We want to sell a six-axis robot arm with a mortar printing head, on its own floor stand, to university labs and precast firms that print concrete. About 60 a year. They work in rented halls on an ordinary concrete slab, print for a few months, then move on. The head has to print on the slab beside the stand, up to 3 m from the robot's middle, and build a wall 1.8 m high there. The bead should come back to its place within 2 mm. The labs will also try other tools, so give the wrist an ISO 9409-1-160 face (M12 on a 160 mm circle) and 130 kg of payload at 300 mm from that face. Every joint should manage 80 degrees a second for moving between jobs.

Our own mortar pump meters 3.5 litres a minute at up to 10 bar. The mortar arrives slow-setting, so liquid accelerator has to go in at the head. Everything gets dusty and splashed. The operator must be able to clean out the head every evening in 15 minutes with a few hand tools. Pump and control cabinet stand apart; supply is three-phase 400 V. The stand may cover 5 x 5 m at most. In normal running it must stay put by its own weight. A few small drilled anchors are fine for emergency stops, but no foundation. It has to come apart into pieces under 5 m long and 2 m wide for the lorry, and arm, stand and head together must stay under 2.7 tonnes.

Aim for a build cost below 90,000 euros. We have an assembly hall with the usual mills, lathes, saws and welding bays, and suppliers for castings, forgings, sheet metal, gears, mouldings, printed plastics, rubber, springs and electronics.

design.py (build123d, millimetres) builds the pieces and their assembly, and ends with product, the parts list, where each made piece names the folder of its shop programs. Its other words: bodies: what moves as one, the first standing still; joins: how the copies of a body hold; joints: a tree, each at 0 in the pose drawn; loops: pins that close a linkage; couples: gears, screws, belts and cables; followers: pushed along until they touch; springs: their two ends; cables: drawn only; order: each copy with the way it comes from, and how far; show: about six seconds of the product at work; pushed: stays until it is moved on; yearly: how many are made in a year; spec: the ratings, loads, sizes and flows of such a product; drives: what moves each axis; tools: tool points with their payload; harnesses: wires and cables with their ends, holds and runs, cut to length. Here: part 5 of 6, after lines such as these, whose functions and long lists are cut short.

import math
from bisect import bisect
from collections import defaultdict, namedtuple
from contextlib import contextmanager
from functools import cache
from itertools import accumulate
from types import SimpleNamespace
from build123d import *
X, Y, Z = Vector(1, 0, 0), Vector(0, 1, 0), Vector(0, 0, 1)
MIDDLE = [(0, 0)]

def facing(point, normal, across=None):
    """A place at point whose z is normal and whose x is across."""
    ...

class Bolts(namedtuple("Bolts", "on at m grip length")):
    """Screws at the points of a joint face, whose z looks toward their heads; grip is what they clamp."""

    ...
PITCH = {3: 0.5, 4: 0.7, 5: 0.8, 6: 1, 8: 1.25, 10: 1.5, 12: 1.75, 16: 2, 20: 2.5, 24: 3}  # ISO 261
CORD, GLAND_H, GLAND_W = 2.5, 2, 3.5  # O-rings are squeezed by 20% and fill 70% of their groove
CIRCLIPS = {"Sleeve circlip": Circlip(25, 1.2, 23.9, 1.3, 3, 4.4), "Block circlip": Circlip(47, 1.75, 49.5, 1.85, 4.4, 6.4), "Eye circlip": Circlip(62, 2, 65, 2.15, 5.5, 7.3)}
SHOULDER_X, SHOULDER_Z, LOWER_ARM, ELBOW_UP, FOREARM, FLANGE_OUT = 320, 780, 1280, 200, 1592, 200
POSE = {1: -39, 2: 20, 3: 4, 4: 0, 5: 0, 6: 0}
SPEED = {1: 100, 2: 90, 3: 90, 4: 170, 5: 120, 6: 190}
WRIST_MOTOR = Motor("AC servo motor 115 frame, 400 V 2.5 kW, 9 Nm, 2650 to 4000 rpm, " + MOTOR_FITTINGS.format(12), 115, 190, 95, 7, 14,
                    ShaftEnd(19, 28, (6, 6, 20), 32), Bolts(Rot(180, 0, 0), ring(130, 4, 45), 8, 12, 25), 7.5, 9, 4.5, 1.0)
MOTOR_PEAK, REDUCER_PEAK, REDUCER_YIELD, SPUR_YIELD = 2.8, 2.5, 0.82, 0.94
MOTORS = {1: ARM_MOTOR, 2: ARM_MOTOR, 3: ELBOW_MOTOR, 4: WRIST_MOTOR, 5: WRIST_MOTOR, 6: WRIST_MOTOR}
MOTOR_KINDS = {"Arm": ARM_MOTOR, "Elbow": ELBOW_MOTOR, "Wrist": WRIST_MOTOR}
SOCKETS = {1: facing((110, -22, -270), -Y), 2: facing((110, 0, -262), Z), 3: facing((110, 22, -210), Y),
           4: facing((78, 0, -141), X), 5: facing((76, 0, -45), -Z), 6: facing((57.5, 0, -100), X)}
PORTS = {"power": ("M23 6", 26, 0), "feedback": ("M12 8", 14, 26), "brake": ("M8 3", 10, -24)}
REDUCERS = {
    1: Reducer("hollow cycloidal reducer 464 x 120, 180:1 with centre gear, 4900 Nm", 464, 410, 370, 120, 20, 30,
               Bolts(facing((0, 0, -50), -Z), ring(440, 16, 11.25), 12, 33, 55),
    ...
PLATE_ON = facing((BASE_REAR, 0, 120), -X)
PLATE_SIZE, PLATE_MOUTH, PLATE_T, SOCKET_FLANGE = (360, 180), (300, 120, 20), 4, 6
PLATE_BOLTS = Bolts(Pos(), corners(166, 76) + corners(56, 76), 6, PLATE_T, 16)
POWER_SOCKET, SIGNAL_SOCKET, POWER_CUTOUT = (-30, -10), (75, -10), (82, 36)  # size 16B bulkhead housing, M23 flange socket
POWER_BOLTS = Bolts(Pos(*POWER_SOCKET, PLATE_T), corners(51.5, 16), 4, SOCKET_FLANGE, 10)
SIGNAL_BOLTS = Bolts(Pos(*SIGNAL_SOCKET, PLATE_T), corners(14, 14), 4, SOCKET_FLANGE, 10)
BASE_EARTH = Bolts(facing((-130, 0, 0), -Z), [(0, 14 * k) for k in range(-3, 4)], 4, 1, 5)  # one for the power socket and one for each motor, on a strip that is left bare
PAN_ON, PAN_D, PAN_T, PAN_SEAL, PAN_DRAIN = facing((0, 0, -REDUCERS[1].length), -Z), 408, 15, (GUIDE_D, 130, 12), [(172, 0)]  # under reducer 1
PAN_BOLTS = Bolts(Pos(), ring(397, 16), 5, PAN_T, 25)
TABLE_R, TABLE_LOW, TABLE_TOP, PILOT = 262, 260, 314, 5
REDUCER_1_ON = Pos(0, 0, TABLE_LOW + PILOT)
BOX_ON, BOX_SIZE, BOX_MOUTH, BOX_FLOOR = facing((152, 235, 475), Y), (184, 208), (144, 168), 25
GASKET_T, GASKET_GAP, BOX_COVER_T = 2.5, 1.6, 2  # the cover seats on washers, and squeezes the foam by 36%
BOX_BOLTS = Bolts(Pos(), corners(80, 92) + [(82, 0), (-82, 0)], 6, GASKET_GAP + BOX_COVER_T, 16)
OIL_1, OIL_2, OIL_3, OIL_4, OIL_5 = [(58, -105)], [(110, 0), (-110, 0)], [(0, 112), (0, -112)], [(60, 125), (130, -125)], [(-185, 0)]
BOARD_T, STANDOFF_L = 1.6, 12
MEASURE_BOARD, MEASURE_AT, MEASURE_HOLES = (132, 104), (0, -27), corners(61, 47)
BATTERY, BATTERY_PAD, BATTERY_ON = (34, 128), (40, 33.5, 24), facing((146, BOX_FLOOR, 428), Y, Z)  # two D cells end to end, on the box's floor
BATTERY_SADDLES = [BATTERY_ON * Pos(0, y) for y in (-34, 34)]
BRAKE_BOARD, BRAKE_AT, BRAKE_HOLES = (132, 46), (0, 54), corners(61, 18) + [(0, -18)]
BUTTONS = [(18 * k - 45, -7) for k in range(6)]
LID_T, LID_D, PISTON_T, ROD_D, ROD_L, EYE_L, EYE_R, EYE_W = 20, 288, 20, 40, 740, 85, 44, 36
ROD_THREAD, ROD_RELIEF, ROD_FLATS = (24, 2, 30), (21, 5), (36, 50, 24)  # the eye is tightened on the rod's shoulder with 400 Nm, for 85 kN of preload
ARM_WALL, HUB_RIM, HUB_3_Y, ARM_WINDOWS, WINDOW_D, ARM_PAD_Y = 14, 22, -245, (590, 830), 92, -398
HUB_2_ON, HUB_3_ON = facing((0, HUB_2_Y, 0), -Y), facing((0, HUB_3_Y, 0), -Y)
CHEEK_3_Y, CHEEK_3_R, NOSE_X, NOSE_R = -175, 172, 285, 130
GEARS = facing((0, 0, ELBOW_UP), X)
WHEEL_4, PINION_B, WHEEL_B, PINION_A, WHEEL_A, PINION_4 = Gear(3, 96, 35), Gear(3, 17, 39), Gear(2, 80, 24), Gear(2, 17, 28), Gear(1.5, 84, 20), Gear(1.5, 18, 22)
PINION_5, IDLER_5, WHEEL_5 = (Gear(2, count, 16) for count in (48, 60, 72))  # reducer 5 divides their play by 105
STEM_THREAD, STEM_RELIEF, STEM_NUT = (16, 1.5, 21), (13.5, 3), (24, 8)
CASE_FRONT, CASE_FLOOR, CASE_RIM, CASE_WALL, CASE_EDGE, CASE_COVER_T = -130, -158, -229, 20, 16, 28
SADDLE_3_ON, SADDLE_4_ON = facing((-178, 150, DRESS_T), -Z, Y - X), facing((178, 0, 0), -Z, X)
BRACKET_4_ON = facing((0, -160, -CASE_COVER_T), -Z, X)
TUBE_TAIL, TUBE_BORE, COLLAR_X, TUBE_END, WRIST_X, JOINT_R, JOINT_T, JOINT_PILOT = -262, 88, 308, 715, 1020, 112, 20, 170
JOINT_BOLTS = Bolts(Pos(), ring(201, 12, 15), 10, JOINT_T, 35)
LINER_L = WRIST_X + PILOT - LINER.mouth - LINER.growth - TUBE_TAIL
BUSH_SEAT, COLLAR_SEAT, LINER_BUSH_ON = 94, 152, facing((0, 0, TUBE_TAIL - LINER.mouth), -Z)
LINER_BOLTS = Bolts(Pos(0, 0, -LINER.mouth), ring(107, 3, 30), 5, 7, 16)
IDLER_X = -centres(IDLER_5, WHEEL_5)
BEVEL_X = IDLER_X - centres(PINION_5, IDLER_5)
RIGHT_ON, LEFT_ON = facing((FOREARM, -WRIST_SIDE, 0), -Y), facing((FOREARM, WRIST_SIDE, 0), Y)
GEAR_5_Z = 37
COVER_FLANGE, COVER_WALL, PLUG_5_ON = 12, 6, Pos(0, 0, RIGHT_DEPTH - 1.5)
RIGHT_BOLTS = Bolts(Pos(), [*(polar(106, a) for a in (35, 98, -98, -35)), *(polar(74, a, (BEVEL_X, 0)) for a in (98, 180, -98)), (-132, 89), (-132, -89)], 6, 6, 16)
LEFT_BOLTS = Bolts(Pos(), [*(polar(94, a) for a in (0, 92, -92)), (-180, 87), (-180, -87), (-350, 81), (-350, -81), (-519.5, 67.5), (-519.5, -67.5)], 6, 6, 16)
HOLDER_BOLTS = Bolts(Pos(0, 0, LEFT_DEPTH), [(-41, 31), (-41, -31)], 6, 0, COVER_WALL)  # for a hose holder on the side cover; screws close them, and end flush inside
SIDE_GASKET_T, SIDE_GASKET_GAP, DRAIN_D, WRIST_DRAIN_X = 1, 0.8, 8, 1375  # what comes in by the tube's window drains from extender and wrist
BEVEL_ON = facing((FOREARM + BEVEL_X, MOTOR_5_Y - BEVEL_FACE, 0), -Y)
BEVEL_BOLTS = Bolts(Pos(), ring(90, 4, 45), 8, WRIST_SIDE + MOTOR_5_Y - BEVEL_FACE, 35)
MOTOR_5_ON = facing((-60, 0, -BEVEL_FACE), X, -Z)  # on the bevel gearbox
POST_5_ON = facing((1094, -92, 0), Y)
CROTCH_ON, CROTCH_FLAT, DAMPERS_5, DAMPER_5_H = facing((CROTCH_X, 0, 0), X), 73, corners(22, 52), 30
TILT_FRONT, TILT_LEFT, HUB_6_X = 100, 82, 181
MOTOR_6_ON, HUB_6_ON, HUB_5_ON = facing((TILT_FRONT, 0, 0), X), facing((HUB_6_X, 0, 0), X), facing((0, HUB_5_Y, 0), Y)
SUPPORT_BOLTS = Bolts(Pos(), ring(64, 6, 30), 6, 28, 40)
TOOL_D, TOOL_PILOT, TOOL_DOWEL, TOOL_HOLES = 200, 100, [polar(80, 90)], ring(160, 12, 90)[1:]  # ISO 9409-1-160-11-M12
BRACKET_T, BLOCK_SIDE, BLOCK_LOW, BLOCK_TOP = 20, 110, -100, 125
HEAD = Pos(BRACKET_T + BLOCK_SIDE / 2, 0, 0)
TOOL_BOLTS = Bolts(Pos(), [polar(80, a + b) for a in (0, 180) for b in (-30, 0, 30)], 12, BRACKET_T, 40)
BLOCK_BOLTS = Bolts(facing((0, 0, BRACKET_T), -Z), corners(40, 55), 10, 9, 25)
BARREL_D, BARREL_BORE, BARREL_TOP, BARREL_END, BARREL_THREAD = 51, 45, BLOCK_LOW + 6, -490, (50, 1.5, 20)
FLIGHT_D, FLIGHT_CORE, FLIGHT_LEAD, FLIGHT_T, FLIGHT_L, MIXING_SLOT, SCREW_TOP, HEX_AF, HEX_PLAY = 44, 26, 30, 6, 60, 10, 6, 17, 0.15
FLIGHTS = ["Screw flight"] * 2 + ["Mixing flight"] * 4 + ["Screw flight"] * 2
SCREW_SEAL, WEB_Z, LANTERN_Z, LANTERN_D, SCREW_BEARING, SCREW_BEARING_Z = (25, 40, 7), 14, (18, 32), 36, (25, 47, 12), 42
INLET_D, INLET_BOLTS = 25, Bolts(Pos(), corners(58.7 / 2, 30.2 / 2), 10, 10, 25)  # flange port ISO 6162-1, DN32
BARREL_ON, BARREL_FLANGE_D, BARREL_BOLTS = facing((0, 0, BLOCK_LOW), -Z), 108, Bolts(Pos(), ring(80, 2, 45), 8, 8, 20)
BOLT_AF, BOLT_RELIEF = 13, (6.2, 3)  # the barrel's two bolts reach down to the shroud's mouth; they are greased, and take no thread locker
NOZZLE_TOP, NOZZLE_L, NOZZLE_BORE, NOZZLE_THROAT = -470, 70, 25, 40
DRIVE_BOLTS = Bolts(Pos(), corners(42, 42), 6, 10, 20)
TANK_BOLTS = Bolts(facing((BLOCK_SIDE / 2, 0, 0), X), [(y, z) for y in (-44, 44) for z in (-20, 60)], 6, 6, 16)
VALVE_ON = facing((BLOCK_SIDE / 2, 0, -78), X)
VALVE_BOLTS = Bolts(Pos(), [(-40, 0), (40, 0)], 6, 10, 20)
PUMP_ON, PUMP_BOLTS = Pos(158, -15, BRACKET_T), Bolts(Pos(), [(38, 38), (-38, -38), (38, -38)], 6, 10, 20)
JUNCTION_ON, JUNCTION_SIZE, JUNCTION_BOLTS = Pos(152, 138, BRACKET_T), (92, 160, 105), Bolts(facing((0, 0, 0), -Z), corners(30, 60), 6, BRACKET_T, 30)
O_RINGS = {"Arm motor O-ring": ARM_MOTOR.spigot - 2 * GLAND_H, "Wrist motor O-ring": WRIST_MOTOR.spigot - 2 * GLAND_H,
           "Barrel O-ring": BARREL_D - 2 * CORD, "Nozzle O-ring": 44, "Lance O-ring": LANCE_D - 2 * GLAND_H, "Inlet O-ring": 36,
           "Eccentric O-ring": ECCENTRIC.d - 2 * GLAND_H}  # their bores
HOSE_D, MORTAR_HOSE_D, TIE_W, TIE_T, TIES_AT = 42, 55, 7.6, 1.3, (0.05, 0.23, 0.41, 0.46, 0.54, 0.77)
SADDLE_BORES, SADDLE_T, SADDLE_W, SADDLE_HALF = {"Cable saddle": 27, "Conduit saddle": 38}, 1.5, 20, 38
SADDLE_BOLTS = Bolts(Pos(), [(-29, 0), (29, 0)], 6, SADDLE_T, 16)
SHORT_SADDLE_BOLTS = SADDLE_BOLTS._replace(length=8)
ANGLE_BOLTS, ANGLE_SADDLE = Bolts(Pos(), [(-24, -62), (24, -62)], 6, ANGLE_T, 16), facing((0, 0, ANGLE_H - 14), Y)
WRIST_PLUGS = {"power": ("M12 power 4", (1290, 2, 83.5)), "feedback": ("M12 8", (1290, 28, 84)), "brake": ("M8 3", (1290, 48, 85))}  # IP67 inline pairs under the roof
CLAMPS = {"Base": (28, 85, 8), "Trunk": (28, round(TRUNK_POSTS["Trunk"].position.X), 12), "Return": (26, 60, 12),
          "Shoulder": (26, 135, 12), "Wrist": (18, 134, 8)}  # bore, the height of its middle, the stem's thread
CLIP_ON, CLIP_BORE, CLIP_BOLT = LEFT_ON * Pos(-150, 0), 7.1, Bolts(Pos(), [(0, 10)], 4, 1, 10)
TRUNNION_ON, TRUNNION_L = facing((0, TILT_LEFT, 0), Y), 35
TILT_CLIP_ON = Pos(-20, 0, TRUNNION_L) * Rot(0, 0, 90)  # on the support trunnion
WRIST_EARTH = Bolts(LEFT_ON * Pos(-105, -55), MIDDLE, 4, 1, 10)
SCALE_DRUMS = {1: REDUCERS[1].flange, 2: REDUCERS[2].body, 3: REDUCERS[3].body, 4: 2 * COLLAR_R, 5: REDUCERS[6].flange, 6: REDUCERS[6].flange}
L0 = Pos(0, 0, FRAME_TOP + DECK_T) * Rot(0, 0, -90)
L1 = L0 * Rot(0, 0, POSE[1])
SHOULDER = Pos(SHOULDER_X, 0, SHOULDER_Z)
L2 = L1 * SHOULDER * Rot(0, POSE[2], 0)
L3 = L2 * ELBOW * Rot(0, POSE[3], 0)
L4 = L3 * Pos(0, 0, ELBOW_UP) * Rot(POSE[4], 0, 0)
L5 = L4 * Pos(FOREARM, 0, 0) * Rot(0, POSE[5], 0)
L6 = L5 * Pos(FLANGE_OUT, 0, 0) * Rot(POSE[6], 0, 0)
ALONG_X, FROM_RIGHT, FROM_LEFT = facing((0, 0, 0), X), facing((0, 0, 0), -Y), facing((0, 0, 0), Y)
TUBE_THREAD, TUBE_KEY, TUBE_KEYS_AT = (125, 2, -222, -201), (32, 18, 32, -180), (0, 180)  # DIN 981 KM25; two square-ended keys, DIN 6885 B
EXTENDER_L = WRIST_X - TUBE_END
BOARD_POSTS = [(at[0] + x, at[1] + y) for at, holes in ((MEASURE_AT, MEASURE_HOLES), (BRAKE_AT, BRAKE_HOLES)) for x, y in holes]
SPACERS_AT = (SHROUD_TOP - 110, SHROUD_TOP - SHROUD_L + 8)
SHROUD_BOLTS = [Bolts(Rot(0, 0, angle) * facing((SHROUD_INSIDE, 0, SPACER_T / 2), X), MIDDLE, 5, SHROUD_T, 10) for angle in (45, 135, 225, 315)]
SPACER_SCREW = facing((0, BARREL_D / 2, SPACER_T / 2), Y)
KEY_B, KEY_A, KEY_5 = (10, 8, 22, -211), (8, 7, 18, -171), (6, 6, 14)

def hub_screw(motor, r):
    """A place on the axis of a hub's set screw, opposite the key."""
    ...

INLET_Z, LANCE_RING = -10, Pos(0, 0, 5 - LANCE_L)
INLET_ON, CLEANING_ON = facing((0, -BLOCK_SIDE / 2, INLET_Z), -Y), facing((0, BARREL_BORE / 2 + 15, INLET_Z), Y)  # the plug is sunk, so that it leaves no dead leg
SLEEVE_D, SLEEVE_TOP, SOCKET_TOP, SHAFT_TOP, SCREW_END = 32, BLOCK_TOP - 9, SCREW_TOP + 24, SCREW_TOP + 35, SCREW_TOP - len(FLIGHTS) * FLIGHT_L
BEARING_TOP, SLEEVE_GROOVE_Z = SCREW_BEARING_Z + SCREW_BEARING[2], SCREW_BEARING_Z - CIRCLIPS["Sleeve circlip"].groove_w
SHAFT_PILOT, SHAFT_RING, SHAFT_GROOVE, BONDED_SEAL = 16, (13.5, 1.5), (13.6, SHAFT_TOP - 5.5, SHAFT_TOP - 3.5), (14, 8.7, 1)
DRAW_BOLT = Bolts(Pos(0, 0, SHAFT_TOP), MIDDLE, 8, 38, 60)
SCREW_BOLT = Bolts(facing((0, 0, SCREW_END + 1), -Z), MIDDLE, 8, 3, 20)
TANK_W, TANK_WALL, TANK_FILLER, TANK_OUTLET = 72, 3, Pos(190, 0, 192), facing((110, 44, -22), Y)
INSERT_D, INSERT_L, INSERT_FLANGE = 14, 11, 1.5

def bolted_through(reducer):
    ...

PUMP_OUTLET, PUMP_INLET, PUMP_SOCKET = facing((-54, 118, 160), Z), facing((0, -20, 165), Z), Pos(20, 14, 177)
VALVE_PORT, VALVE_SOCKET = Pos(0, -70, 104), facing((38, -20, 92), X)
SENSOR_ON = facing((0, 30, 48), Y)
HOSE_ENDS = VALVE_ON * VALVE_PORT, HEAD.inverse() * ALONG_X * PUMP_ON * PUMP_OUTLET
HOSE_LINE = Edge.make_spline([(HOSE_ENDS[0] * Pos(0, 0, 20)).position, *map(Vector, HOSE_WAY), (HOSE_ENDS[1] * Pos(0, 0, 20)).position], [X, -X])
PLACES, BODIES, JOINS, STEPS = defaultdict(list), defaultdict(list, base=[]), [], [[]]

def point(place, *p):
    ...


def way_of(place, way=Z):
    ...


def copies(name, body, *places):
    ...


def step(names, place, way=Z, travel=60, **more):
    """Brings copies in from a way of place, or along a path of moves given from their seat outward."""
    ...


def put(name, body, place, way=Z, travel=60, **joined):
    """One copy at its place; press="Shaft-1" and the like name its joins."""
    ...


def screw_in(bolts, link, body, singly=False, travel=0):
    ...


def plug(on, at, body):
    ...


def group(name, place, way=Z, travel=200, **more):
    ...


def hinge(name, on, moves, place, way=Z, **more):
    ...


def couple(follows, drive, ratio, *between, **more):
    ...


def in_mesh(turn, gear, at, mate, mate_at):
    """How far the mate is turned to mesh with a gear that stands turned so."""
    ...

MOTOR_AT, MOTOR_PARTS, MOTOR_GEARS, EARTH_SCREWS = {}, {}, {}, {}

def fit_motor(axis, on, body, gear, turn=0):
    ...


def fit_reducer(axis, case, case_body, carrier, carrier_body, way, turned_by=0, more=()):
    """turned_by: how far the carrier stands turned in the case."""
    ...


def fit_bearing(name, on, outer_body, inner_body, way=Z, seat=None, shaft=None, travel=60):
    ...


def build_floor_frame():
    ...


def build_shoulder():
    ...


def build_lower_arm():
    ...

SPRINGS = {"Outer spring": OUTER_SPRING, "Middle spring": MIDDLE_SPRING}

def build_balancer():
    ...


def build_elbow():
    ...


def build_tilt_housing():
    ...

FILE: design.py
def build_wrist():
    right, left, bevel, case = L4 * RIGHT_ON, L4 * LEFT_ON, L4 * BEVEL_ON, L4 * Pos(FOREARM, 0, 0) * HUB_5_ON
    joint = L4 * ALONG_X * Pos(0, 0, TUBE_END)
    idler_turn = in_mesh(0, WHEEL_5, (0, 0), IDLER_5, (IDLER_X, 0))
    pinion_turn = in_mesh(idler_turn, IDLER_5, (IDLER_X, 0), PINION_5, (BEVEL_X, 0))
    idler = right * Pos(IDLER_X, 0)
    put("Extender", "forearm", joint)
    screw_in(JOINT_BOLTS, joint, "forearm", True)
    put("Liner collar", "forearm", joint * Pos(0, 0, EXTENDER_L + PILOT), press="Extender-1")  # the wrist body keeps it in
    with group("liner", tail := L4 * ALONG_X * LINER_BUSH_ON, Z, LINER_L + 40):
        put("Tube liner", "forearm", L4 * ALONG_X * Pos(0, 0, TUBE_TAIL), press=put("Liner bush", "forearm", tail))
    screw_in(LINER_BOLTS, tail, "forearm")
    with group("wrist", L4, X):
        put("Wrist body", "forearm", L4)
        step(copies("Wrist damper", "forearm", *(L4 * CROTCH_ON * Pos(*p) for p in DAMPERS_5)), L4, X, 20)
        build_tilt_housing()
        fit_reducer(5, case, "forearm", L5 * HUB_5_ON, "wrist", -Z, more=copies("Reducer 5 input shaft", "input 5", right))
        screw_in(REDUCERS[5].case_bolts, case, "forearm")
        screw_in(REDUCERS[5].hub_bolts, L5 * HUB_5_ON, "wrist")
        support = fit_bearing("Support bearing", left * Pos(0, 0, -20), "forearm", "wrist")
        put("Support trunnion", "wrist", trunnion := L5 * TRUNNION_ON, press=support[1])
        screw_in(SUPPORT_BOLTS, trunnion, "wrist")
        with group("drive 5", L4, Y, 320):
            step(copies("Bevel gearbox case", "forearm", bevel) + copies("Bevel gearbox shaft", "bevel shaft", bevel * Rot(0, 0, pinion_turn)), bevel)
            fit_motor(5, bevel * MOTOR_5_ON, "forearm", "Bevel gearbox pinion")
        screw_in(BEVEL_BOLTS, bevel, "forearm")
        put("Axis 5 pinion", "bevel shaft", right * Pos(BEVEL_X, 0, GEAR_5_Z) * Rot(0, 0, pinion_turn), press="Bevel gearbox shaft-1")
        put("Axis 5 wheel", "input 5", right * Pos(0, 0, GEAR_5_Z), press="Reducer 5 input shaft-1")
        with group("idler", right):
            put("Idler pin", "forearm", idler)
            rings = fit_bearing("Bearing 6204", idler * Pos(0, 0, GEAR_5_Z + 1), "idler", "forearm")
            put("Axis 5 idler", "idler", idler * Pos(0, 0, GEAR_5_Z) * Rot(0, 0, idler_turn), press=rings[0])
        put("Screw washer", "forearm", idler * Pos(0, 0, GEAR_5_Z + 15))
        screw_in(Bolts(Pos(0, 0, -5), MIDDLE, 8, GEAR_5_Z + 22, 70), idler, "forearm")
        put("Wrist gear cover", "forearm", right, Z, 80)
        screw_in(RIGHT_BOLTS, right, "forearm")
        plug(right * PLUG_5_ON, OIL_5, "forearm")
        put("Wrist cable clamp", "forearm", L4 * POST_5_ON, Z, 240)
    screw_in(JOINT_BOLTS, L4 * facing((WRIST_X, 0, 0), -X), "forearm", True)
    for name, on in (("input 5", right), ("idler", idler * Pos(0, 0, GEAR_5_Z)), ("bevel shaft", bevel)):
        hinge(name, "forearm", name, on)
    couple("input 5", "axis 5", -REDUCERS[5].ratio, "Reducer 5 input shaft-1", "Reducer 5 carrier-1", unit=True)
    couple("idler", "input 5", -WHEEL_5.teeth / IDLER_5.teeth, "Axis 5 idler-1", "Axis 5 wheel-1")
    couple("bevel shaft", "idler", -IDLER_5.teeth / PINION_5.teeth, "Axis 5 pinion-1", "Axis 5 idler-1")
    couple("rotor 5", "bevel shaft", 1, "Bevel gearbox pinion-1", "Bevel gearbox shaft-1", unit=True)


SADDLES = [*((name, "lower arm", L2 * facing((0, ARM_PAD_Y, z), Y)) for name, z in zip(("Cable saddle", "Conduit saddle"), ARM_WINDOWS)),
           ("Cable saddle", "elbow", L3 * GEARS * Pos(0, 0, CASE_RIM) * BRACKET_4_ON * ANGLE_SADDLE),
           *(("Conduit saddle", "elbow", L3 * GEARS * Pos(0, 0, NOSE_X) * on) for on in (SADDLE_3_ON, SADDLE_4_ON)),
           *(("Conduit saddle", "turning frame", L1 * on) for on in BATTERY_SADDLES)]
BATTERY_AT = L1 * BATTERY_ON * facing((0, 0, SADDLE_BORES["Conduit saddle"] / 2), Y)


SCALES_ON = {1: ("Reducer 1 case-1", "base", L0 * REDUCER_1_ON * Pos(0, 0, -27) * Rot(0, 0, -90)),
             2: ("Reducer 2 case-1", "turning frame", L1 * SHOULDER * HUB_2_ON * Pos(0, 0, -17)), 3: ("Reducer 3 case-1", "elbow", L3 * HUB_3_ON * Pos(0, 0, -17)),
             4: ("Tube shaft-1", "forearm", L4 * facing((COLLAR_X + 6, 0, 0), -X, -Y)), 5: ("Motor plate-1", "wrist", L5 * facing((TILT_FRONT + 25, 0, 0), -X)),
             6: ("Reducer 6 case-1", "wrist", L5 * HUB_6_ON * Pos(0, 0, -29) * Rot(0, 0, 90))}


def close_covers():
    """After the harness is drawn in."""
    with group("battery", L1 * BATTERY_ON, Z, 220):  # two saddles squeeze its foam pads
        pack = put("Battery pack", "turning frame", BATTERY_AT)
        for on, way in zip(BATTERY_SADDLES, (-Y, Y)):
            put("Battery pad", "turning frame", L1 * on * facing(Z * SADDLE_BORES["Conduit saddle"] / 2 - way * BATTERY_PAD[2] / 2, way), press=pack)
    for name, body, on in SADDLES:
        put(name, body, on, Z, 260 if body == "lower arm" else 20)
        screw_in(SADDLE_BOLTS if body == "lower arm" else SHORT_SADDLE_BOLTS, on, body, True)
    JOINS.extend([f"Battery pad-{k}", f"Conduit saddle-{k + 3}", "clamp"] for k in (1, 2))
    panel, box = L0 * PLATE_ON, L1 * BOX_ON
    cover = box * Pos(0, 0, GASKET_GAP)
    boards = cover * Pos(0, 0, BOX_COVER_T - STANDOFF_L)
    put("Plate gasket", "base", panel * Pos(0, 0, -SIDE_GASKET_GAP))
    with group("connector plate", panel):
        put("Connector plate", "base", panel)
        for name, bolts in (("Power socket", POWER_BOLTS), ("Signal socket", SIGNAL_BOLTS)):
            put(name, "base", panel * bolts.on)
            screw_in(bolts, panel, "base")
        EARTH_SCREWS["base"] = screw_in(BASE_EARTH, panel, "base")
    screw_in(PLATE_BOLTS, panel, "base")
    put("Box gasket", "turning frame", box, glue="Turning frame-1")
    step(copies("Gasket washer", "turning frame", *(box * Pos(*p) for p in BOX_BOLTS.at)), box)
    with group("boards", box, Z, 80):
        put("Box cover", "turning frame", cover)
        posts = step(copies("Standoff", "turning frame", *(cover * facing((*p, BOX_COVER_T), -Z) for p in BOARD_POSTS)), cover)
        JOINS.extend([post, "Box cover-1", "press"] for post in posts)  # self-clinching
        put("Button membrane", "turning frame", cover * Pos(0, BRAKE_AT[1] + BUTTONS[0][1], BOX_COVER_T), glue="Box cover-1")
        put("Measurement board", "turning frame", boards * facing((*MEASURE_AT, 0), -Z))
        put("Brake board", "turning frame", boards * Pos(*BRAKE_AT, -BOARD_T), -Z)
        screw_in(Bolts(facing((0, 0, 0), -Z), [(x, -y) for x, y in BOARD_POSTS], 3, BOARD_T, 8), boards, "turning frame")
    screw_in(BOX_BOLTS, box, "turning frame")
    for body, on in (("forearm", L4 * CLIP_ON), ("wrist", L5 * TRUNNION_ON * TILT_CLIP_ON)):
        put("Wire clip", body, on)
        screw_in(CLIP_BOLT, on, body)
    EARTH_SCREWS["wrist"] = screw_in(WRIST_EARTH, L4, "forearm")
    put("Side gasket", "forearm", L4 * LEFT_ON)
    put("Wrist side cover", "forearm", side := L4 * LEFT_ON * Pos(0, 0, SIDE_GASKET_GAP))
    screw_in(LEFT_BOLTS, side, "forearm")
    screw_in(HOLDER_BOLTS, side, "forearm")
    for axis, (drum, body, on) in SCALES_ON.items():  # stuck on against the marks when the arm is measured
        put(f"Axis {axis} scale", body, on, X, 10, glue=drum)


def build_head():
    flange, head = L6 * ALONG_X, L6 * HEAD
    top = head * Pos(0, 0, BLOCK_TOP)
    put("Pilot ring", "head", flange * Pos(0, 0, -8))
    put("Tool dowel", "head", flange * Pos(*TOOL_DOWEL[0], -12), press="Tool flange-1")  # m6 in a blind H7 hole, drawn at its size
    with group("extruder", flange):
        block = put("Feed block", "head", head)
        put("Head bracket", "head", flange, -Z)
        screw_in(BLOCK_BOLTS, flange, "head")
        put("Screw seal", "head", head * facing((0, 0, WEB_Z), -Z), Z, 130, press=block)
        put("Bearing seal", "head", head * facing((0, 0, LANTERN_Z[1] + SCREW_SEAL[2]), -Z), -Z, 110, press=block)
        with group("drive sleeve", head, Z, 130):
            coupling = put("Drive sleeve", "screw", head)
            fit_bearing("Bearing 6005", head * Pos(0, 0, SCREW_BEARING_Z), "head", "screw", -Z, shaft=coupling)
            put("Sleeve circlip", "screw", head * facing((0, 0, SCREW_BEARING_Z), -Z), snap=coupling)
        put("Block circlip", "head", head * Pos(0, 0, BEARING_TOP), Z, 80, snap=block)
        with group("screw shaft", head, -Z, 150):  # its socket is packed with grease
            put("Screw shaft", "screw", head)
            put("Shaft O-ring", "screw", head * Pos(0, 0, sum(SHAFT_GROOVE[1:]) / 2), Z, 20)
        put("Bonded seal", "screw", head * DRAW_BOLT.seat * Pos(0, 0, -BONDED_SEAL[2]))
        screw_in(DRAW_BOLT, head, "screw", travel=130)
        for k, name in enumerate(FLIGHTS):
            put(name, "screw", head * Pos(0, 0, SCREW_TOP - (k + 1) * FLIGHT_L), -Z, (len(FLIGHTS) - k) * FLIGHT_L + 10)
        put("Screw washer", "screw", head * Pos(0, 0, SCREW_END - 2), -Z)
        screw_in(SCREW_BOLT, head, "screw")
        put("Barrel O-ring", "head", head * Pos(0, 0, BARREL_TOP + GLAND_H / 2), -Z, 410)
        with group("barrel", head, -Z, 410):
            put("Barrel flange", "head", head * BARREL_ON, -Z, 30, weld=put("Barrel", "head", head))  # TIG in a jig, all round on the lower side
            for z in SPACERS_AT:
                put("Shroud spacer", "head", head * Pos(0, 0, z), -Z, 320)
                put("Set screw", "head", head * Pos(0, 0, z) * SPACER_SCREW * Pos(0, 0, 25))
            for turn in (0, 180):
                put("Shroud half", "head", head * Rot(0, 0, turn), Y, 100)
            for bolts in SHROUD_BOLTS:
                screw_in(bolts._replace(at=[(0, z) for z in SPACERS_AT]), head, "head")
        step(copies("Barrel bolt", "head", *(head * BARREL_ON * BARREL_BOLTS.seat * Pos(*p) for p in BARREL_BOLTS.at)), head, -Z, 410)
        step([*(copies(name, "head", top)[0] for name in ("Screw gearbox", "Motor adapter", "Screw motor")), *copies("Screw gearbox shaft", "screw", top)], top)
        screw_in(DRIVE_BOLTS, top, "head", True)
        with group("nozzle", head, -Z, 60):
            put("Nozzle", "head", head * Pos(0, 0, NOZZLE_TOP))
            put("Nozzle O-ring", "head", head * Pos(0, 0, BARREL_END - GLAND_H / 2))
        plug(head * CLEANING_ON, MIDDLE, "head")
    screw_in(TOOL_BOLTS, flange, "head")
    for name, on, bolts in (("Junction box", flange * JUNCTION_ON, JUNCTION_BOLTS), ("Dosing pump", flange * PUMP_ON, PUMP_BOLTS)):
        put(name, "head", on, Z, 100)
        screw_in(bolts, on, "head", True, 200 if bolts is PUMP_BOLTS else 0)
    for name, seal, on, seal_on, bolts in (("Injection valve", "Lance O-ring", head * VALVE_ON, LANCE_RING, VALVE_BOLTS),
                                           ("Inlet elbow", "Inlet O-ring", head * INLET_ON, Pos(0, 0, GLAND_H / 2), INLET_BOLTS)):
        with group(name.lower(), on, Z, 100):
            put(name, "head", on)
            put(seal, "head", on * seal_on, -Z, 20)
        screw_in(bolts, on, "head", True)
    tank = put("Accelerator tank", "head", head, X)
    screw_in(TANK_BOLTS, head, "head", True)
    put("Filler cap", "head", head * TANK_FILLER * Pos(0, 0, 14), press=tank)
    put("Outlet insert", "head", head * TANK_OUTLET, Z, 20, glue=tank)  # epoxy, which also seals it
    put("Hose cartridge", "head", head * TANK_OUTLET, Z, 20)
    put("Hose cartridge", "head", flange * PUMP_ON * PUMP_INLET, Z, 20)
    put("Pressure sensor", "head", head * INLET_ON * SENSOR_ON)
    line, guard = step(copies("Accelerator hose", "head", head) + copies("Hose sleeve", "head", head), head, X, 20)
    JOINS.append([guard, line, "press"])
    ties = copies("Hose tie", "head", *(head * Plane(HOSE_LINE @ t, x_dir=(HOSE_LINE % t).cross(Y), z_dir=HOSE_LINE % t).location for t in TIES_AT))
    STEPS[-1].append({"put": ties, "in_place": "tied"})
    JOINS.extend([tie, guard, "tie"] for tie in ties)
    hinge("screw", "head", "screw", top)


for build in (build_floor_frame, build_shoulder, build_lower_arm, build_balancer, build_elbow, build_wrist, close_covers, build_head):
    build()


# ---------------------------------------------------------------- Materials and bought parts

WHITE, GREY, BLACK = "#ecece8 paint", "#c9cccb paint", "#17181a paint"
HOSE_UNIT = "EPDM hose line DN4 in a protective sleeve 42, with swivel ends M20x1.5, 25 bar"


def made(material, finish, *names):
    return {name: {"folder": name.lower().replace(" ", "_"), "material": material, "finish": finish} for name in names}


def bought(what, finish, grams, material="steel", **more):
    return {"bought": what, "finish": finish, "grams": round(grams, 1), "material": material, **more}


def thread(on, d, pitch, depth, male=False):
    return {"male": male, "d": d, "pitch": pitch, "from": point(on), "to": point(on, 0, 0, -depth)}


def tapped_holes(*patterns):
    return [thread(bolts.on * Pos(*p), bolts.m, PITCH[bolts.m], bolts.depth) for bolts in patterns for p in bolts.at]


PIECES = {
    **made("mild steel S235", GREY, "Deck plate", "Diagonal beam", "Hub channel", "Inner ring tube", "Middle ring tube", "Outer ring tube", "Beam cap", "Foot plate"),
    **made("ductile iron", WHITE, "Base", "Turning frame", "Lower arm", "Balancer housing", "Elbow housing", "Tube shaft", "Extender", "Wrist body", "Tilt housing"),
    **made("aluminium A356", WHITE, "Gear cover", "Wrist gear cover", "Wrist side cover"),
    **made("case-hardening steel 16MnCr5", "ground steel", "Axis 4 wheel", "Second wheel", "First wheel", "Second lay shaft", "First lay shaft", "Axis 4 pinion",
           "Axis 5 pinion", "Axis 5 idler", "Axis 5 wheel"),  # the shop has no gear grinder, so the flanks stay as hobbed and hardened
    **made("alloy steel 42CrMo4", "blackened steel", "Trunnion pin", "Lever pin", "Idler pin", "Damper pin"),  # quenched and tempered bar
    **made("steel C45", "blackened steel", "Rod eye", "Pin washer", "Balancer piston", "Support trunnion", "Motor plate", "Tool flange", "Pilot ring", "Wheel spacer", "Cable guide"),
    **made("structural steel S355", WHITE, "Balancer lid"),
    **made("hardened shaft steel", "chrome", "Balancer rod"),
    **made("spring steel", "blackened steel", *SPRINGS),
    **made("mild steel S235", WHITE, "Connector plate"),
    **made("steel DC01", WHITE, "Box cover"),
    **made("steel DC01", "zinc steel", "Cable saddle", "Conduit saddle"),
    **made("stainless steel 303", "stainless steel", "Barrel bolt"),
    **made("mild steel S235", "zinc steel", "Cable bracket"),
    **made("mild steel S235", "#1b3349 paint", "Dress plate"),
    **made("aluminium 6061-T6", "aluminium", "Conduit stay", "Hose stay", "Shroud spacer", "Oil pan"),
    **made("aluminium 6061-T6", "#242424 paint", "Head bracket"),
    **made("stainless steel 316", "#242424 paint", "Feed block"),
    **made("aluminium 5052-H32", "#5a5852 paint", "Shroud half"),
    **made("stainless steel 304", "stainless steel", "Barrel", "Barrel flange", "Screw shaft"),
    **made("stainless steel 420", "stainless steel", "Screw flight", "Mixing flight", "Drive sleeve"),
    **made("acetal (POM)", "#55585a plastic", "Nozzle", "Cable bush"),
    **made("PA12", "#2b3130 plastic", "Accelerator tank"),
    **made("PA12", "black plastic", "Hose guard"),
    **made("PA12", "#4a6fa8 plastic", "Hose rest"),
    **made("foam", "black rubber", "Box gasket"),  # self-adhesive closed-cell sheet
    **made("rubber EPDM", "#d4d5d2 plastic", "Button membrane"),  # self-adhesive sheet
    **made("FR4", "green plastic", "Measurement board", "Brake board"),
    **made("mild steel S235", GREY, "Hub beam", "Ring end plate"),
    **made("structural steel S355", "blackened steel", "Splice bar", "Stop pin", "Stop ring"),
    **made("steel C45", "blackened steel", "Eccentric ring", "Preload ring"),
    **made("rubber EPDM", "black rubber", "Side gasket", "Plate gasket"),
    **made("acetal (POM)", "black plastic", "Liner bush", "Liner collar"),
    **made("HDPE", "black plastic", "Tube liner"),
    **made("PA12", "#2b6aa6 plastic", "Hose cradle"),
    **{name: {"bought": f"ISO4762 {name.split()[1]}"} for name in PLACES if name.startswith("Screw M")},
    **{name: {"bought": size} for name, size in (("Foot nut", "ISO4032 M24"), ("Base bolt", "ISO4017 M24x80"), ("Base washer", "ISO7089 M24"), ("Base dowel", "ISO2338 16x50"),
                                                 ("Tool dowel", "ISO2338 12x24"), ("Gasket washer", "ISO7089 M6"), ("Set screw", "ISO4026 M8x25"), ("Hub screw", "ISO4026 M6x6"),
                                                 ("Splice bolt", "ISO4017 M16x90"), ("Splice washer", "ISO7089 M16"), ("Splice nut", "ISO4032 M16"), ("Ring nut", "ISO4032 M12"),
                                                 ("Cover dowel", "ISO2338 8x24"), ("Flange dowel", "ISO2338 6x16"), ("Standoff", "STANDOFF M3x12"))},
    **{f"Bearing {size} {race} ring": {"bought": f"BEARING {size}"} for size in (6204, 6005) for race in ("outer", "inner")},
    **{f"{name} {race} ring": bought(what, "ground steel", grams * (0.5 if "taper" in what else 0.75 if race == "outer" else 0.25), "bearing steel 100Cr6")
       for race in ("outer", "inner") for name, what, grams in (
        ("Front tube bearing", "taper roller bearing 32928, 140 x 190 x 32", 2500), ("Rear tube bearing", "taper roller bearing 32926, 130 x 180 x 32", 2350),
        ("Lay bearing", "taper roller bearing 30205 J2, 25 x 52 x 16.25, C0 33.5 kN", 150), ("Rod eye bearing", "sealed spherical roller bearing BS2-2206-2RS with grease groove, 30 x 62 x 25", 340),
        ("Floating bearing", "ball bearing 6204 C3, 20 x 47 x 14", 106), ("Support bearing", "sealed ball bearing 61916, 80 x 110 x 16", 380))},
    "Levelling foot": bought("rigid steel levelling foot M24 x 115, base 150 with two anchor holes, 4000 kg", "zinc steel", 2550, threads=[thread(Pos(0, 0, 140), 24, 3, 104, True)]),
    "Eye bolt": bought("eye bolt DIN580 M20, 1200 kg, steel C15E", "blackened steel", 419, threads=[thread(Pos(), 20, 2.5, 30, True)]),
    "Screw plug": bought("screw plug DIN908 M20x1.5 with captive seal, steel, hexagon socket 10", "zinc steel", 42, threads=[thread(Pos(), 20, 1.5, 14, True)]),
    **{f"{name} cable clamp": bought(f"hinged rubber-lined pipe clamp {bore} on a steel stem M{m} x {height}", "blackened steel", 0.016 * m * m * height + 40,
                                     threads=[thread(Pos(), m, PITCH[m], 1.5 * m, True)]) for name, (bore, height, m) in CLAMPS.items()},
    "Wire clip": bought(f"nylon P-clip {CLIP_BORE}", "black plastic", 0.5, "PA6"),
    "Damper": bought("polyurethane buffer sleeve 60 x 39 x 50, 95 Shore A", "black plastic", 95, "TPU"),
    "Wrist damper": bought("polyurethane stop buffer 40 x 30 with stud M10 x 12", "black plastic", 70, "TPU", threads=[thread(Pos(), 10, 1.5, 12, True)]),
    "Stop sleeve": bought("polyurethane buffer sleeve 55 x 44 x 90, 95 Shore A", "black plastic", 92, "TPU"),
    "Stop dowel": bought("hardened dowel pin 16 m6 x 40, steel, ISO 8734", "ground steel", 63, "bearing steel 100Cr6"),
    "Stop buffer": bought("polyurethane buffer sleeve 28 x 15.5 x 12, 95 Shore A", "black plastic", 6, "TPU"),
    **{f"Axis {axis} scale": bought(f"self-adhesive etched steel scale, zero in the middle, for diameter {d}", "stainless steel", 1.3, "stainless steel 304") for axis, d in SCALE_DRUMS.items()},
    "Wave washer": bought("wave spring washer for bearing 6204, 46.6 x 39.2 x 0.6, 90 N", "blackened steel", 2.4, "spring steel", flexible=True),
    "Bearing shim": bought("shim ring DIN988 42 x 52 x 0.5", "steel", 2.9),
    "Grease nipple": bought("cone grease nipple DIN71412 AM6, zinc-plated", "zinc steel", 3.1, threads=[thread(Pos(), 6, 1, 5.5, True)]),
    "Rod wiper": bought("metal-cased rod wiper seal 40 x 50 x 7, NBR", "black rubber", 14, "rubber NBR"),

    "Guide ring": bought("split piston guide ring 244 x 239 x 9.7, ISO 10766, bronze-filled PTFE, 15 MPa", "#6b5638 plastic", 56, "PTFE", flexible=True),
    "Rod bush": bought("flanged bronze bush 40 x 46 x 33", "bronze", 115, "sintered bronze"),
    "Trunnion bush": bought("flanged solid bronze bush with graphite plugs, 30 x 36 x 18, 100 MPa", "bronze", 50, "phosphor bronze"),
    "Nose seal": bought("rotary shaft seal 160 x 190 x 13, type A, FKM", "black rubber", 190, "rubber FKM"),
    "Tail seal": bought("rotary shaft seal 120 x 150 x 12, type A, FKM", "black rubber", 140, "rubber FKM"),
    "Guide seal": bought("rotary shaft seal 110 x 130 x 12, type A, FKM", "black rubber", 85, "rubber FKM"),
    "Screw seal": bought("rotary pressure seal 25 x 40 x 7, FKM with a supported PTFE lip, 25 bar", "black rubber", 16, "rubber FKM"),
    "Bearing seal": bought("rotary shaft seal 25 x 40 x 7, type A, FKM", "black rubber", 12, "rubber FKM"),
    "Shaft O-ring": {"bought": "ORING {}x{}".format(*SHAFT_RING)},
    "Bonded seal": bought("bonded sealing washer M8, 8.7 x 14 x 1, stainless with an NBR lip", "stainless steel", 0.7, "stainless steel 316"),
    **{name: bought(("shaft circlip DIN 471" if clip.groove < clip.size else "bore circlip DIN 472") + " {} x {}, groove {} x {}".format(*clip), "blackened steel",
                    0.018 * clip.size * clip.t * clip.band, "spring steel", flexible=True) for name, clip in CIRCLIPS.items()},
    "Lock nut": bought("slotted lock nut DIN981 KM25, M125x2", "blackened steel", 1190, threads=[thread(Pos(0, 0, 21), 125, 2, 21)]),
    "Eccentric nut": bought("thin hexagon nut ISO8675 M16x1.5, class 05", "zinc steel", 19, threads=[thread(Pos(0, 0, STEM_NUT[1]), *STEM_THREAD[:2], STEM_NUT[1])]),
    **{name: bought(f"parallel key DIN6885 {form} {w} x {h} x {length}, steel C45", "steel", w * h * length * 0.0072, "steel C45")
       for name, form, (w, h, length, _) in (("Tube key", "B", TUBE_KEY), ("First wheel key", "A", KEY_A), ("Second wheel key", "A", KEY_B))},
    "Screw washer": bought("large washer ISO7093 M8, stainless A2", "stainless steel", 6, "stainless steel 304"),
    "Power socket": bought("heavy-duty bulkhead socket 16B, 32 crimp contacts, 500 V 16 A", "grey paint", 260, "aluminium"),
    "Signal socket": bought("M23 flange socket, 12 contacts", "nickel", 60, "brass"),
    "Battery pack": bought("battery pack of two lithium thionyl chloride D cells, 7.2 V 17 Ah, not rechargeable, with fuse, leads and plug", "#2f5fa8 plastic", 195),
    "Battery pad": bought("foam rubber sleeve 40 x 33.5 x 24", "black rubber", 1.5, "foam"),
    **{name: bought("servo gearmotor 400 V 750 W with planetary gearbox 16:1, 35 Nm", finish, grams) for name, finish, grams in (
        ("Screw gearbox", "#15164a paint", 2900), ("Screw gearbox shaft", "steel", 1300), ("Motor adapter", "aluminium", 400), ("Screw motor", BLACK, 3100))},
    "Dosing pump": bought("dosing pump with brushless gear motor, 24 V 60 W, with relief valve, 16 bar", BLACK, 3800, threads=[thread(PUMP_OUTLET, 20, 1.5, 16), thread(PUMP_INLET, 10, 1, 12)]),
    "Injection valve": bought("solenoid injection valve with lance and non-return tip, 24 V 10 W, stainless", "#2a3f4c paint", 1900, "stainless steel 316", threads=[thread(VALVE_PORT, 20, 1.5, 16)]),
    "Accelerator hose": bought(HOSE_UNIT, "stainless steel", 330, "rubber EPDM", threads=[thread(on, 20, 1.5, 14, True) for on in HOSE_ENDS]),
    "Hose sleeve": bought(HOSE_UNIT, "#6e6052 plastic", 460, "rubber EPDM"),
    "Hose tie": bought("cable tie 200 x 7.6", "black plastic", 2, "PA6", flexible=True),
    "Junction box": bought("terminal box IP65 with eight cable glands", BLACK, 1100, "aluminium", threads=tapped_holes(JUNCTION_BOLTS)),
    "Inlet elbow": bought("flanged hose elbow ISO 6162-1 DN32 with gauge port and mortar lever coupling, 40 bar", "#3a3a3a paint", 1250, "stainless steel 304", threads=[thread(SENSOR_ON, 20, 1.5, 15)]),
    "Pressure sensor": bought("flush pressure sensor with captive seal, 40 bar, 4 to 20 mA, M12 socket", "stainless steel", 160, "stainless steel 316", threads=[thread(Pos(), 20, 1.5, 14, True)]),
    "Filler cap": bought("ribbed push-in filler cap 34 with a venting membrane", "black plastic", 24, "TPE"),
    "Outlet insert": bought("flanged threaded insert M10x1, knurled, for bonding", "stainless steel", 8, "stainless steel 316", threads=[thread(Pos(), 10, 1, INSERT_L)]),
    "Hose cartridge": bought("push-in fitting M10x1 with captive seal, for hose 6 x 4", "stainless steel", 10, "stainless steel 316", threads=[thread(Pos(), 10, 1, 10, True)]),
    **{f"Bevel gearbox {part}": bought("right-angle bevel gearbox 1:1, 30 Nm", "steel", grams) for part, grams in (("case", 4200), ("shaft", 700), ("pinion", 350))},
}
PIECES["Bevel gearbox case"]["threads"] = tapped_holes(BEVEL_BOLTS, WRIST_MOTOR.bolts.moved(MOTOR_5_ON))
PIECES["Barrel"]["threads"] = [thread(facing((0, 0, BARREL_END), -Z), *BARREL_THREAD, True)]
PIECES["Nozzle"]["threads"] = [thread(Pos(), *BARREL_THREAD)]
PIECES["Balancer rod"]["threads"] = [thread(Pos(0, 0, ROD_L + ROD_THREAD[2]), *ROD_THREAD[:2], ROD_THREAD[2] - ROD_RELIEF[1], True)]
PIECES["Rod eye"]["threads"] = [thread(facing((-EYE_L, 0, 0), -X), *ROD_THREAD)]
PIECES["Eccentric ring"]["threads"] = [thread(Pos(0, 0, -STEM_RELIEF[1]), *STEM_THREAD[:2], STEM_THREAD[2] - STEM_RELIEF[1], True)]
PIECES["Barrel bolt"]["threads"] = [thread(Pos(0, 0, -BOLT_RELIEF[1]), BARREL_BOLTS.m, PITCH[BARREL_BOLTS.m], BARREL_BOLTS.length - BOLT_RELIEF[1], True)]

# The parts of a motor or reducer share its catalogue mass
MOTOR_SHARES = {"case": (0.25, WHITE), "rotor": (0.2, "steel"), "stator": (0.37, "copper"), "brake": (0.13, "blackened steel"), "resolver": (0.02, "brass"), "bearing": (0.015, "ground steel")}
MAIN_SHARES = {"case": 0.25, "carrier": 0.45, "main bearing": 0.035, "seal": 0.002, "O-ring": 0.0002, "crankshaft": 0.014, "disc": 0.08, "centre gear": 0.06}
COMPACT_SHARES = {"case": 0.33, "carrier": 0.56, "main bearing": 0.045, "seal": 0.004, "O-ring": 0.0005}
for piece in PLACES:
    words = piece.split(" ", 2)
    if words[0] == "Reducer":
        unit, part = REDUCERS[int(words[1])], words[2]
        share = (MAIN_SHARES if unit.pins else COMPACT_SHARES).get(part, 0.004 if unit.pins else 0.016)
        look = "ground steel" if part != "case" else WHITE if unit is REDUCERS[1] else "#6a6b6c paint"
        look, material = ("black rubber", "rubber FKM") if part in ("seal", "O-ring") else (look, "bearing steel 100Cr6")
        PIECES[piece] = bought(unit.name, look, 1000 * unit.kg * share, material)
        if part == "carrier" and not bolted_through(unit):
            PIECES[piece]["threads"] = tapped_holes(unit.hub_bolts)
    elif piece in O_RINGS:
        PIECES[piece] = {"bought": f"ORING {O_RINGS[piece]}x{CORD}"}
    elif "motor" in piece.lower() and words[-1] in MOTOR_SHARES:
        unit, (share, look) = MOTOR_KINDS.get(words[0]) or MOTORS[int(words[1])], MOTOR_SHARES[words[-1]]
        PIECES[piece] = bought(unit.name, look, 1000 * unit.kg * share)
PIECES["Reducer 1 case"]["threads"] = tapped_holes(REDUCERS[1].case_bolts, PAN_BOLTS.moved(PAN_ON))
for piece, unit in MOTOR_GEARS.items():
    PIECES[piece]["threads"] = [thread(hub_screw(unit, unit.end.hub / 2), 6, PITCH[6], (unit.end.hub - unit.end.d) / 2)]

RATIOS = {**{axis: reducer.ratio for axis, reducer in REDUCERS.items()},
          4: WHEEL_4.teeth * WHEEL_B.teeth * WHEEL_A.teeth / (PINION_B.teeth * PINION_A.teeth * PINION_4.teeth), 5: REDUCERS[5].ratio * WHEEL_5.teeth / PINION_5.teeth}


def drive(axis):
    """With 130 kg at 300 from the flange, axis 2 holds 6700 Nm at most beside its balancer (4150 with the head alone), axis 3 holds 4640 Nm, axes 4 and 5 hold 680 Nm."""
    rated = MOTORS[axis].torque * RATIOS[axis] * {4: SPUR_YIELD, 5: SPUR_YIELD * REDUCER_YIELD}.get(axis, REDUCER_YIELD)
    peak = min(MOTOR_PEAK * rated, REDUCER_PEAK * REDUCERS[axis].torque if axis in REDUCERS else math.inf)
    return {"joint": f"axis {axis}", "by": MOTOR_PARTS[axis], "rated": round(rated, -1), "peak": round(peak, -1), "speed": SPEED[axis], "brake": True}


def printing_at(x, y, z, twist=0, lean_by=0):
    out = math.hypot(x, y) - FLANGE_OUT - HEAD.position.X - SHOULDER_X
    up = z - NOZZLE_TOP + NOZZLE_L - SHOULDER_Z
    reach, fore = math.hypot(out, up), math.hypot(FOREARM, ELBOW_UP)
    a2 = 90 - math.degrees(math.atan2(up, out) + math.acos((LOWER_ARM ** 2 + reach ** 2 - fore ** 2) / (2 * LOWER_ARM * reach)))
    a3 = 90 + math.degrees(math.atan2(ELBOW_UP, FOREARM) - math.acos((LOWER_ARM ** 2 + fore ** 2 - reach ** 2) / (2 * LOWER_ARM * fore)))
    angles = (math.degrees(math.atan2(y, x)), a2, a3, twist, -a2 - a3, lean_by)
    return {f"axis {k}": round(angle - POSE[k], 1) for k, angle in enumerate(angles, 1)}


# ---------------------------------------------------------------- Wiring
# The controller stands in a cabinet of its own; its stop circuit cuts the drives and lets the brakes fall in.
# Power socket: three phases from each drive, 400 V, 15 A for axes 1 and 2, 11 A for axis 3 and 4.5 A for axes 4 to 6;
#   24 V 3.5 A brake release and 24 V for the release buttons, each fused at 4 A in the cabinet, through the brake board to the six brakes.
# Earth: from the power socket's leading PE contact to a row of screws on the connector plate, and from each of these to the leading PE contact of one motor's plug.
#   A motor earths the casting under it, and the wrist has a screw of its own. In the lower arm every phase has a sheath and an earthed screen.
# Signal socket: 24 V 0.2 A, RS-422 and the thermistor loop, to the measurement board, which excites and reads the six resolvers.
# Battery pack: 7.2 V to the measurement board, which counts turns on 1.2 mA while the supply is off: 25 months of one-shift use, or 19 months in store.
# Junction box on the head, by three screened cables: 400 V 2 A for the screw motor; its resolver; 24 V 3 A and signals for pump, valve and pressure sensor.
#   The sensor stops the mortar pump at 15 bar.

LINK_NETS = ["+24V", "TX+", "RX+", "T0", "GND", "TX-", "RX-", "T6"]
BRAKE_NETS = [*(f"B{axis}" for axis in MOTORS), "+24VB", "RELEASE", *["0VB"] * 8]
BRAKE_AMPS = {axis: 0.75 if axis < 4 else 0.4 for axis in MOTORS}


def resolver_pins(axis):
    """{pin: net} on the measurement board's plug for axes 1 to 3, or 4 to 6; the thermistors lie in series."""
    pairs = [(f"EXC{axis}", "GND"), (f"SIN{axis}", "GND"), (f"COS{axis}", "GND"), (f"T{axis - 1}", f"T{axis}")]
    return {4 * ((axis - 1) % 3) + k + 12 * row: net for k, pair in enumerate(pairs, 1) for row, net in enumerate(pair)}


def socket(on, by, place, **more):
    return {"on": on, "by": by, "at": point(place), "out": way_of(place), "row": way_of(place, Y), **more}


def earth(name, on, k=0):
    return {"on": EARTH_SCREWS[name][k], "by": "ring M4", "at": point(on), "out": way_of(on, X), "row": way_of(on)}


def hold(place, at, along, **held):
    return {"at": point(place, *at), "along": way_of(place, Vector(along).normalized()), **held}


def led(place, *points):
    return [point(place, *p) for p in points]


def cable(kind, start, end, cores):
    return {"kind": kind, "from": start, "to": end, "cores": [[net, str(a), str(b), colour, amps] for net, a, b, colour, amps in cores]}


PHASES = {"U": "black", "V": "brown", "W": "grey", "PE": "green-yellow"}
COLOURS = ["white", "brown", "green", "yellow", "grey", "pink", "blue", "red"]  # DIN 47100
POWER_PINS = {"M23 6": (1, 2, 6, "PE"), "M12 power 4": (1, 2, 3, "PE")}  # of U, V, W and earth: the 5 + PE servo insert, and S coding to IEC 61076-2-111
SINGLE_CORES = (1, 2, 3)  # a four-core cable for these motors would be too thick to twist in axis 1


def power_cores(axis):
    """Net, number at the base, pin at the motor, colour and amps of the three phases and the earth."""
    pins = POWER_PINS[(WRIST_PLUGS if axis == 6 else PORTS)["power"][0]]
    return [(f"{phase}{axis}" if k < 4 else phase, 4 * axis - 4 + k, pin, colour, MOTORS[axis].amps * (k < 4)) for k, (pin, (phase, colour)) in enumerate(zip(pins, PHASES.items()), 1)]


def motor_wires(axis):
    """What runs without a jacket: the earth beside single cores, or a cable's four cores behind the connector plate."""
    *phases, (net, number, pin, colour, _) = power_cores(axis)
    size = f"{MOTORS[axis].mm2} mm2 600 V flex"
    if axis in SINGLE_CORES:
        return [[net, f"earth{axis}.1", f"power{axis}.{pin}", f"{size} {colour}"]]
    return [[net, f"earth{axis}.1", f"jackets.{number}", f"{size} {colour}"], *([phase, f"power.{k}", f"jackets.{k}", f"{size} {hue}", amps] for phase, k, _, hue, amps in phases)]


def motor_cables(axis):
    """Power, feedback with the thermistor, and brake: a plug for each."""
    size, cores = MOTORS[axis].mm2, power_cores(axis)
    if axis in SINGLE_CORES:
        power = [cable(f"1x{size} screened robot cable, PTFE 600 V", "power", f"power{axis}", [core]) for core in cores[:3]]
    else:
        power = [cable(f"4x{size} screened robot cable", "jackets", f"power{axis}", cores)]
    return [*power,
            cable("8x0.14 screened robot cable, twisted pairs", "smb1" if axis < 4 else "smb2", f"feedback{axis}",
                  [(net, pin, k + 1, COLOURS[k], 0.05) for k, (pin, net) in enumerate(resolver_pins(axis).items())]),
            cable("2x0.34 robot cable", "brakes", f"brake{axis}", [(f"B{axis}", axis, 1, "brown", BRAKE_AMPS[axis]), ("0VB", axis + 8, 3, "white", BRAKE_AMPS[axis])])]


def saddle(name, k):
    return hold(PLACES[name][k - 1], (0, 0, SADDLE_BORES[name] / 2), Y, by=f"{name}-{k}")


def clamp(name):
    return hold(PLACES[f"{name} cable clamp"][0], (0, 0, CLAMPS[name][1]), X, by=f"{name} cable clamp-1")


def covered(cover, *via):
    return {"via": list(via), "cover": cover}


# Where each motor's three leads part, and their free lengths from there
FORKS = {1: ("m1", (90, 115, 130)), 2: ("m2", (98, 120, 145)), 3: ("m3", (79, 110, 125)), 4: ("m4", (77, 115, 105)), 5: ("Wrist", (90, 125, 130)), 6: ("m6", (88, 85, 100))}


def arm_harness():
    panel, box = L0 * PLATE_ON, L1 * BOX_ON
    # behind the two base sockets the cores end in crimp contacts, with no hood
    ends = {"power": socket("Power socket-1", "heavy-duty 32", panel * facing((*POWER_SOCKET, PLATE_T - 12), -Z, Y), amps=16, fitted_in_place=True),
            "signal": socket("Signal socket-1", "M23 12", panel * facing((*SIGNAL_SOCKET, PLATE_T - 12), -Z), fitted_in_place=True),
            **{f"earth{k}": earth("base", panel * BASE_EARTH.on * Pos(*at), k) for k, at in enumerate(BASE_EARTH.at)},
            "jackets": hold(L0, (-400, 0, 103), X, by="strip"),
            "smb1": {"board": "Measurement board-1", "ref": "J1", "keyed": "coding rib A", "fitted_in_place": True},
            "smb2": {"board": "Measurement board-1", "ref": "J2", "keyed": "coding rib B", "fitted_in_place": True},
            "link": {"board": "Measurement board-1", "ref": "J3"}, "brakes": {"board": "Brake board-1", "ref": "J1"},
            **{f"{port}{axis}": socket(MOTOR_PARTS[axis][0], kind, MOTOR_AT[axis] * SOCKETS[axis] * Pos(0, y), keyed=f"lead length and sleeve number {axis}")
               for axis in range(1, 6) for port, (kind, _, y) in PORTS.items()},
            **{f"{port}6": socket("Wrist body-1", kind, L4 * facing(at, -X, Z), mates=f"Wrist.{port}") for port, (kind, at) in WRIST_PLUGS.items()}}
    holds = {"s2": saddle("Cable saddle", 1), "s3": saddle("Cable saddle", 2),
             **{f"c{k}": saddle("Conduit saddle", k) for k in (1, 2, 3)}, **{name: clamp(name) for name in CLAMPS},
             "plate": hold(L0, (-440, -6, 108), (1, 0.3, -0.25)), "earths": hold(L0, (-555, -95, 120), (1, 0.3, 0)), "crown": hold(L1, (0, 0, 868), Z),
             "frame": hold(L1, (52, -68, 660), (0.2, -0.1, 1)), "box": hold(box, (-45, -40, -185), Z), "elbow": hold(L3, (235, 190, 40), (-0.8, 0.2, -1)),
             "m1": hold(L1, (-62, -30, 574), (-1, -0.05, 0.3)), "m2": hold(L1, (284, 160, 894), (0.9, 1, 0)), "m3": hold(L3, (160, 142, -92), (-1, -0.2, -0.7)),
             "m4": hold(L3, (62, 244, -66), (-1, 0, 0.6)), "m6": hold(L4, (1170, 30, 62), (1, 0, 0.6))}
    runs = [["power", 122, "plate", 41, "jackets", 32, "Base"], ["signal", 150, "plate"], covered("ties", "plate", 155, "earths"),
            *(["earths", 75 + abs(y) // 2, f"earth{k}"] for k, (_, y) in enumerate(BASE_EARTH.at)),
            ["Base", 1100, *led(L0, (-260, 0, 75), (-130, 0, 32), (-35, 0, 55), (0, 0, 135), (0, 0, 300), (0, 0, 600)), "Trunk", 28, "crown"],
            covered("ties", "crown", 215, *led(L1, (35, -39, 915), (71, -78, 860)), "Return", 125, "frame"),
            covered("ties", "frame", 215, *led(L1, (30, -62, 585), (-15, -50, 562)), "m1"),
            covered("braid", "crown", 385, *led(L1, (40, 40, 925), (120, 80, 905), (200, 100, 890)), "m2"),
            covered("ties", "frame", 285, *led(L1, (50, -78, 580), (75, -72, 530), (98, -40, 521), (100, 20, 520)), "box"),
            ["box", 170, "smb1"], ["box", 185, "smb2"], ["box", 170, "link"], covered("ties", "box", 215, "brakes"),
            covered("ties", "frame", 520, *led(L1, (30, -75, 550), (50, -115, 455), (85, -200, 410), (120, -300, 440)), "Shoulder"),
            covered("braid", "Shoulder", 975, *led(L1, (215, -380, 615), (290, -375, 745)), *led(L2, (0, -345, 90), (0, -360, 300)), "s2", 242, "c1"),
            covered("conduit 29", "c1", 1300, *led(L2, (0, -360, 1100), (10, -400, 1230), (120, -470, 1300)), *led(L3, (245, -400, 130), (272, -290, 240)), "c2",
                    475, *led(L3, (272, -20, 378), (270, 115, 330)), "c3"),
            ["c3", 175, "elbow"], covered("braid", "elbow", 250, *led(L3, (150, 235, -70)), "m4"), ["elbow", 170, "m3"],
            covered("conduit 20", "elbow", 885, *led(L3, (150, 200, -130), (-20, 160, -190), (-200, 70, -150), (-330, 10, -60)), "s3"),
            ["s3", 1630, *led(L3, (-405, 0, 100), (-350, 0, 175), (-270, 0, 195)), *led(L4, (0, 0, 0), (500, 0, 0), (950, 15, -8)), "Wrist"],
            ["Wrist", 106, "m6"], *([fork, length, f"{port}{axis}"] for axis, (fork, lengths) in FORKS.items() for port, length in zip(PORTS, lengths))]
    cables = [*(each for axis in MOTORS for each in motor_cables(axis)),
              cable("8x0.25 screened robot cable, twisted pairs", "signal", "link", [(net, k + 1, k + 1, COLOURS[k], 0.2) for k, net in enumerate(LINK_NETS)]),
              cable("3x0.75 robot cable", "power", "brakes", [("+24VB", 25, 7, "brown", 3.5), ("RELEASE", 26, 8, "black", 3.5), ("0VB", 27, 15, "blue", 3.5)])]
    return {"name": "Arm", "after": "@wrist", "ends": ends, "holds": holds, "runs": runs, "cables": cables,
            "wires": [["PE", "power.PE", "earth0.1", "4 mm2 600 V flex green-yellow"], *(each for axis in MOTORS for each in motor_wires(axis))]}


def battery_harness():
    """The pack's own leads, long enough to be plugged in before the cover is shut."""
    return {"name": "Battery", "after": "@battery",
            "ends": {"pack": socket("Battery pack-1", "lead", BATTERY_AT * Pos(0, 0, BATTERY[1] / 2)), "board": {"board": "Measurement board-1", "ref": "J4"}},
            "runs": [covered("sleeve", "pack", 240, *led(L1, (224, 70, 430), (205, 120, 415), (192, 175, 465)), "board")],
            "wires": [["CELLS", "pack.1", "board.1", "AWG22 red", 0.25], ["GND", "pack.2", "board.2", "AWG22 black", 0.25]]}


WRIST_COIL = [(100, 165), *((68 - 7 * k, 135 - 45 * k) for k in range(7))]  # radius and angle, under the side cover
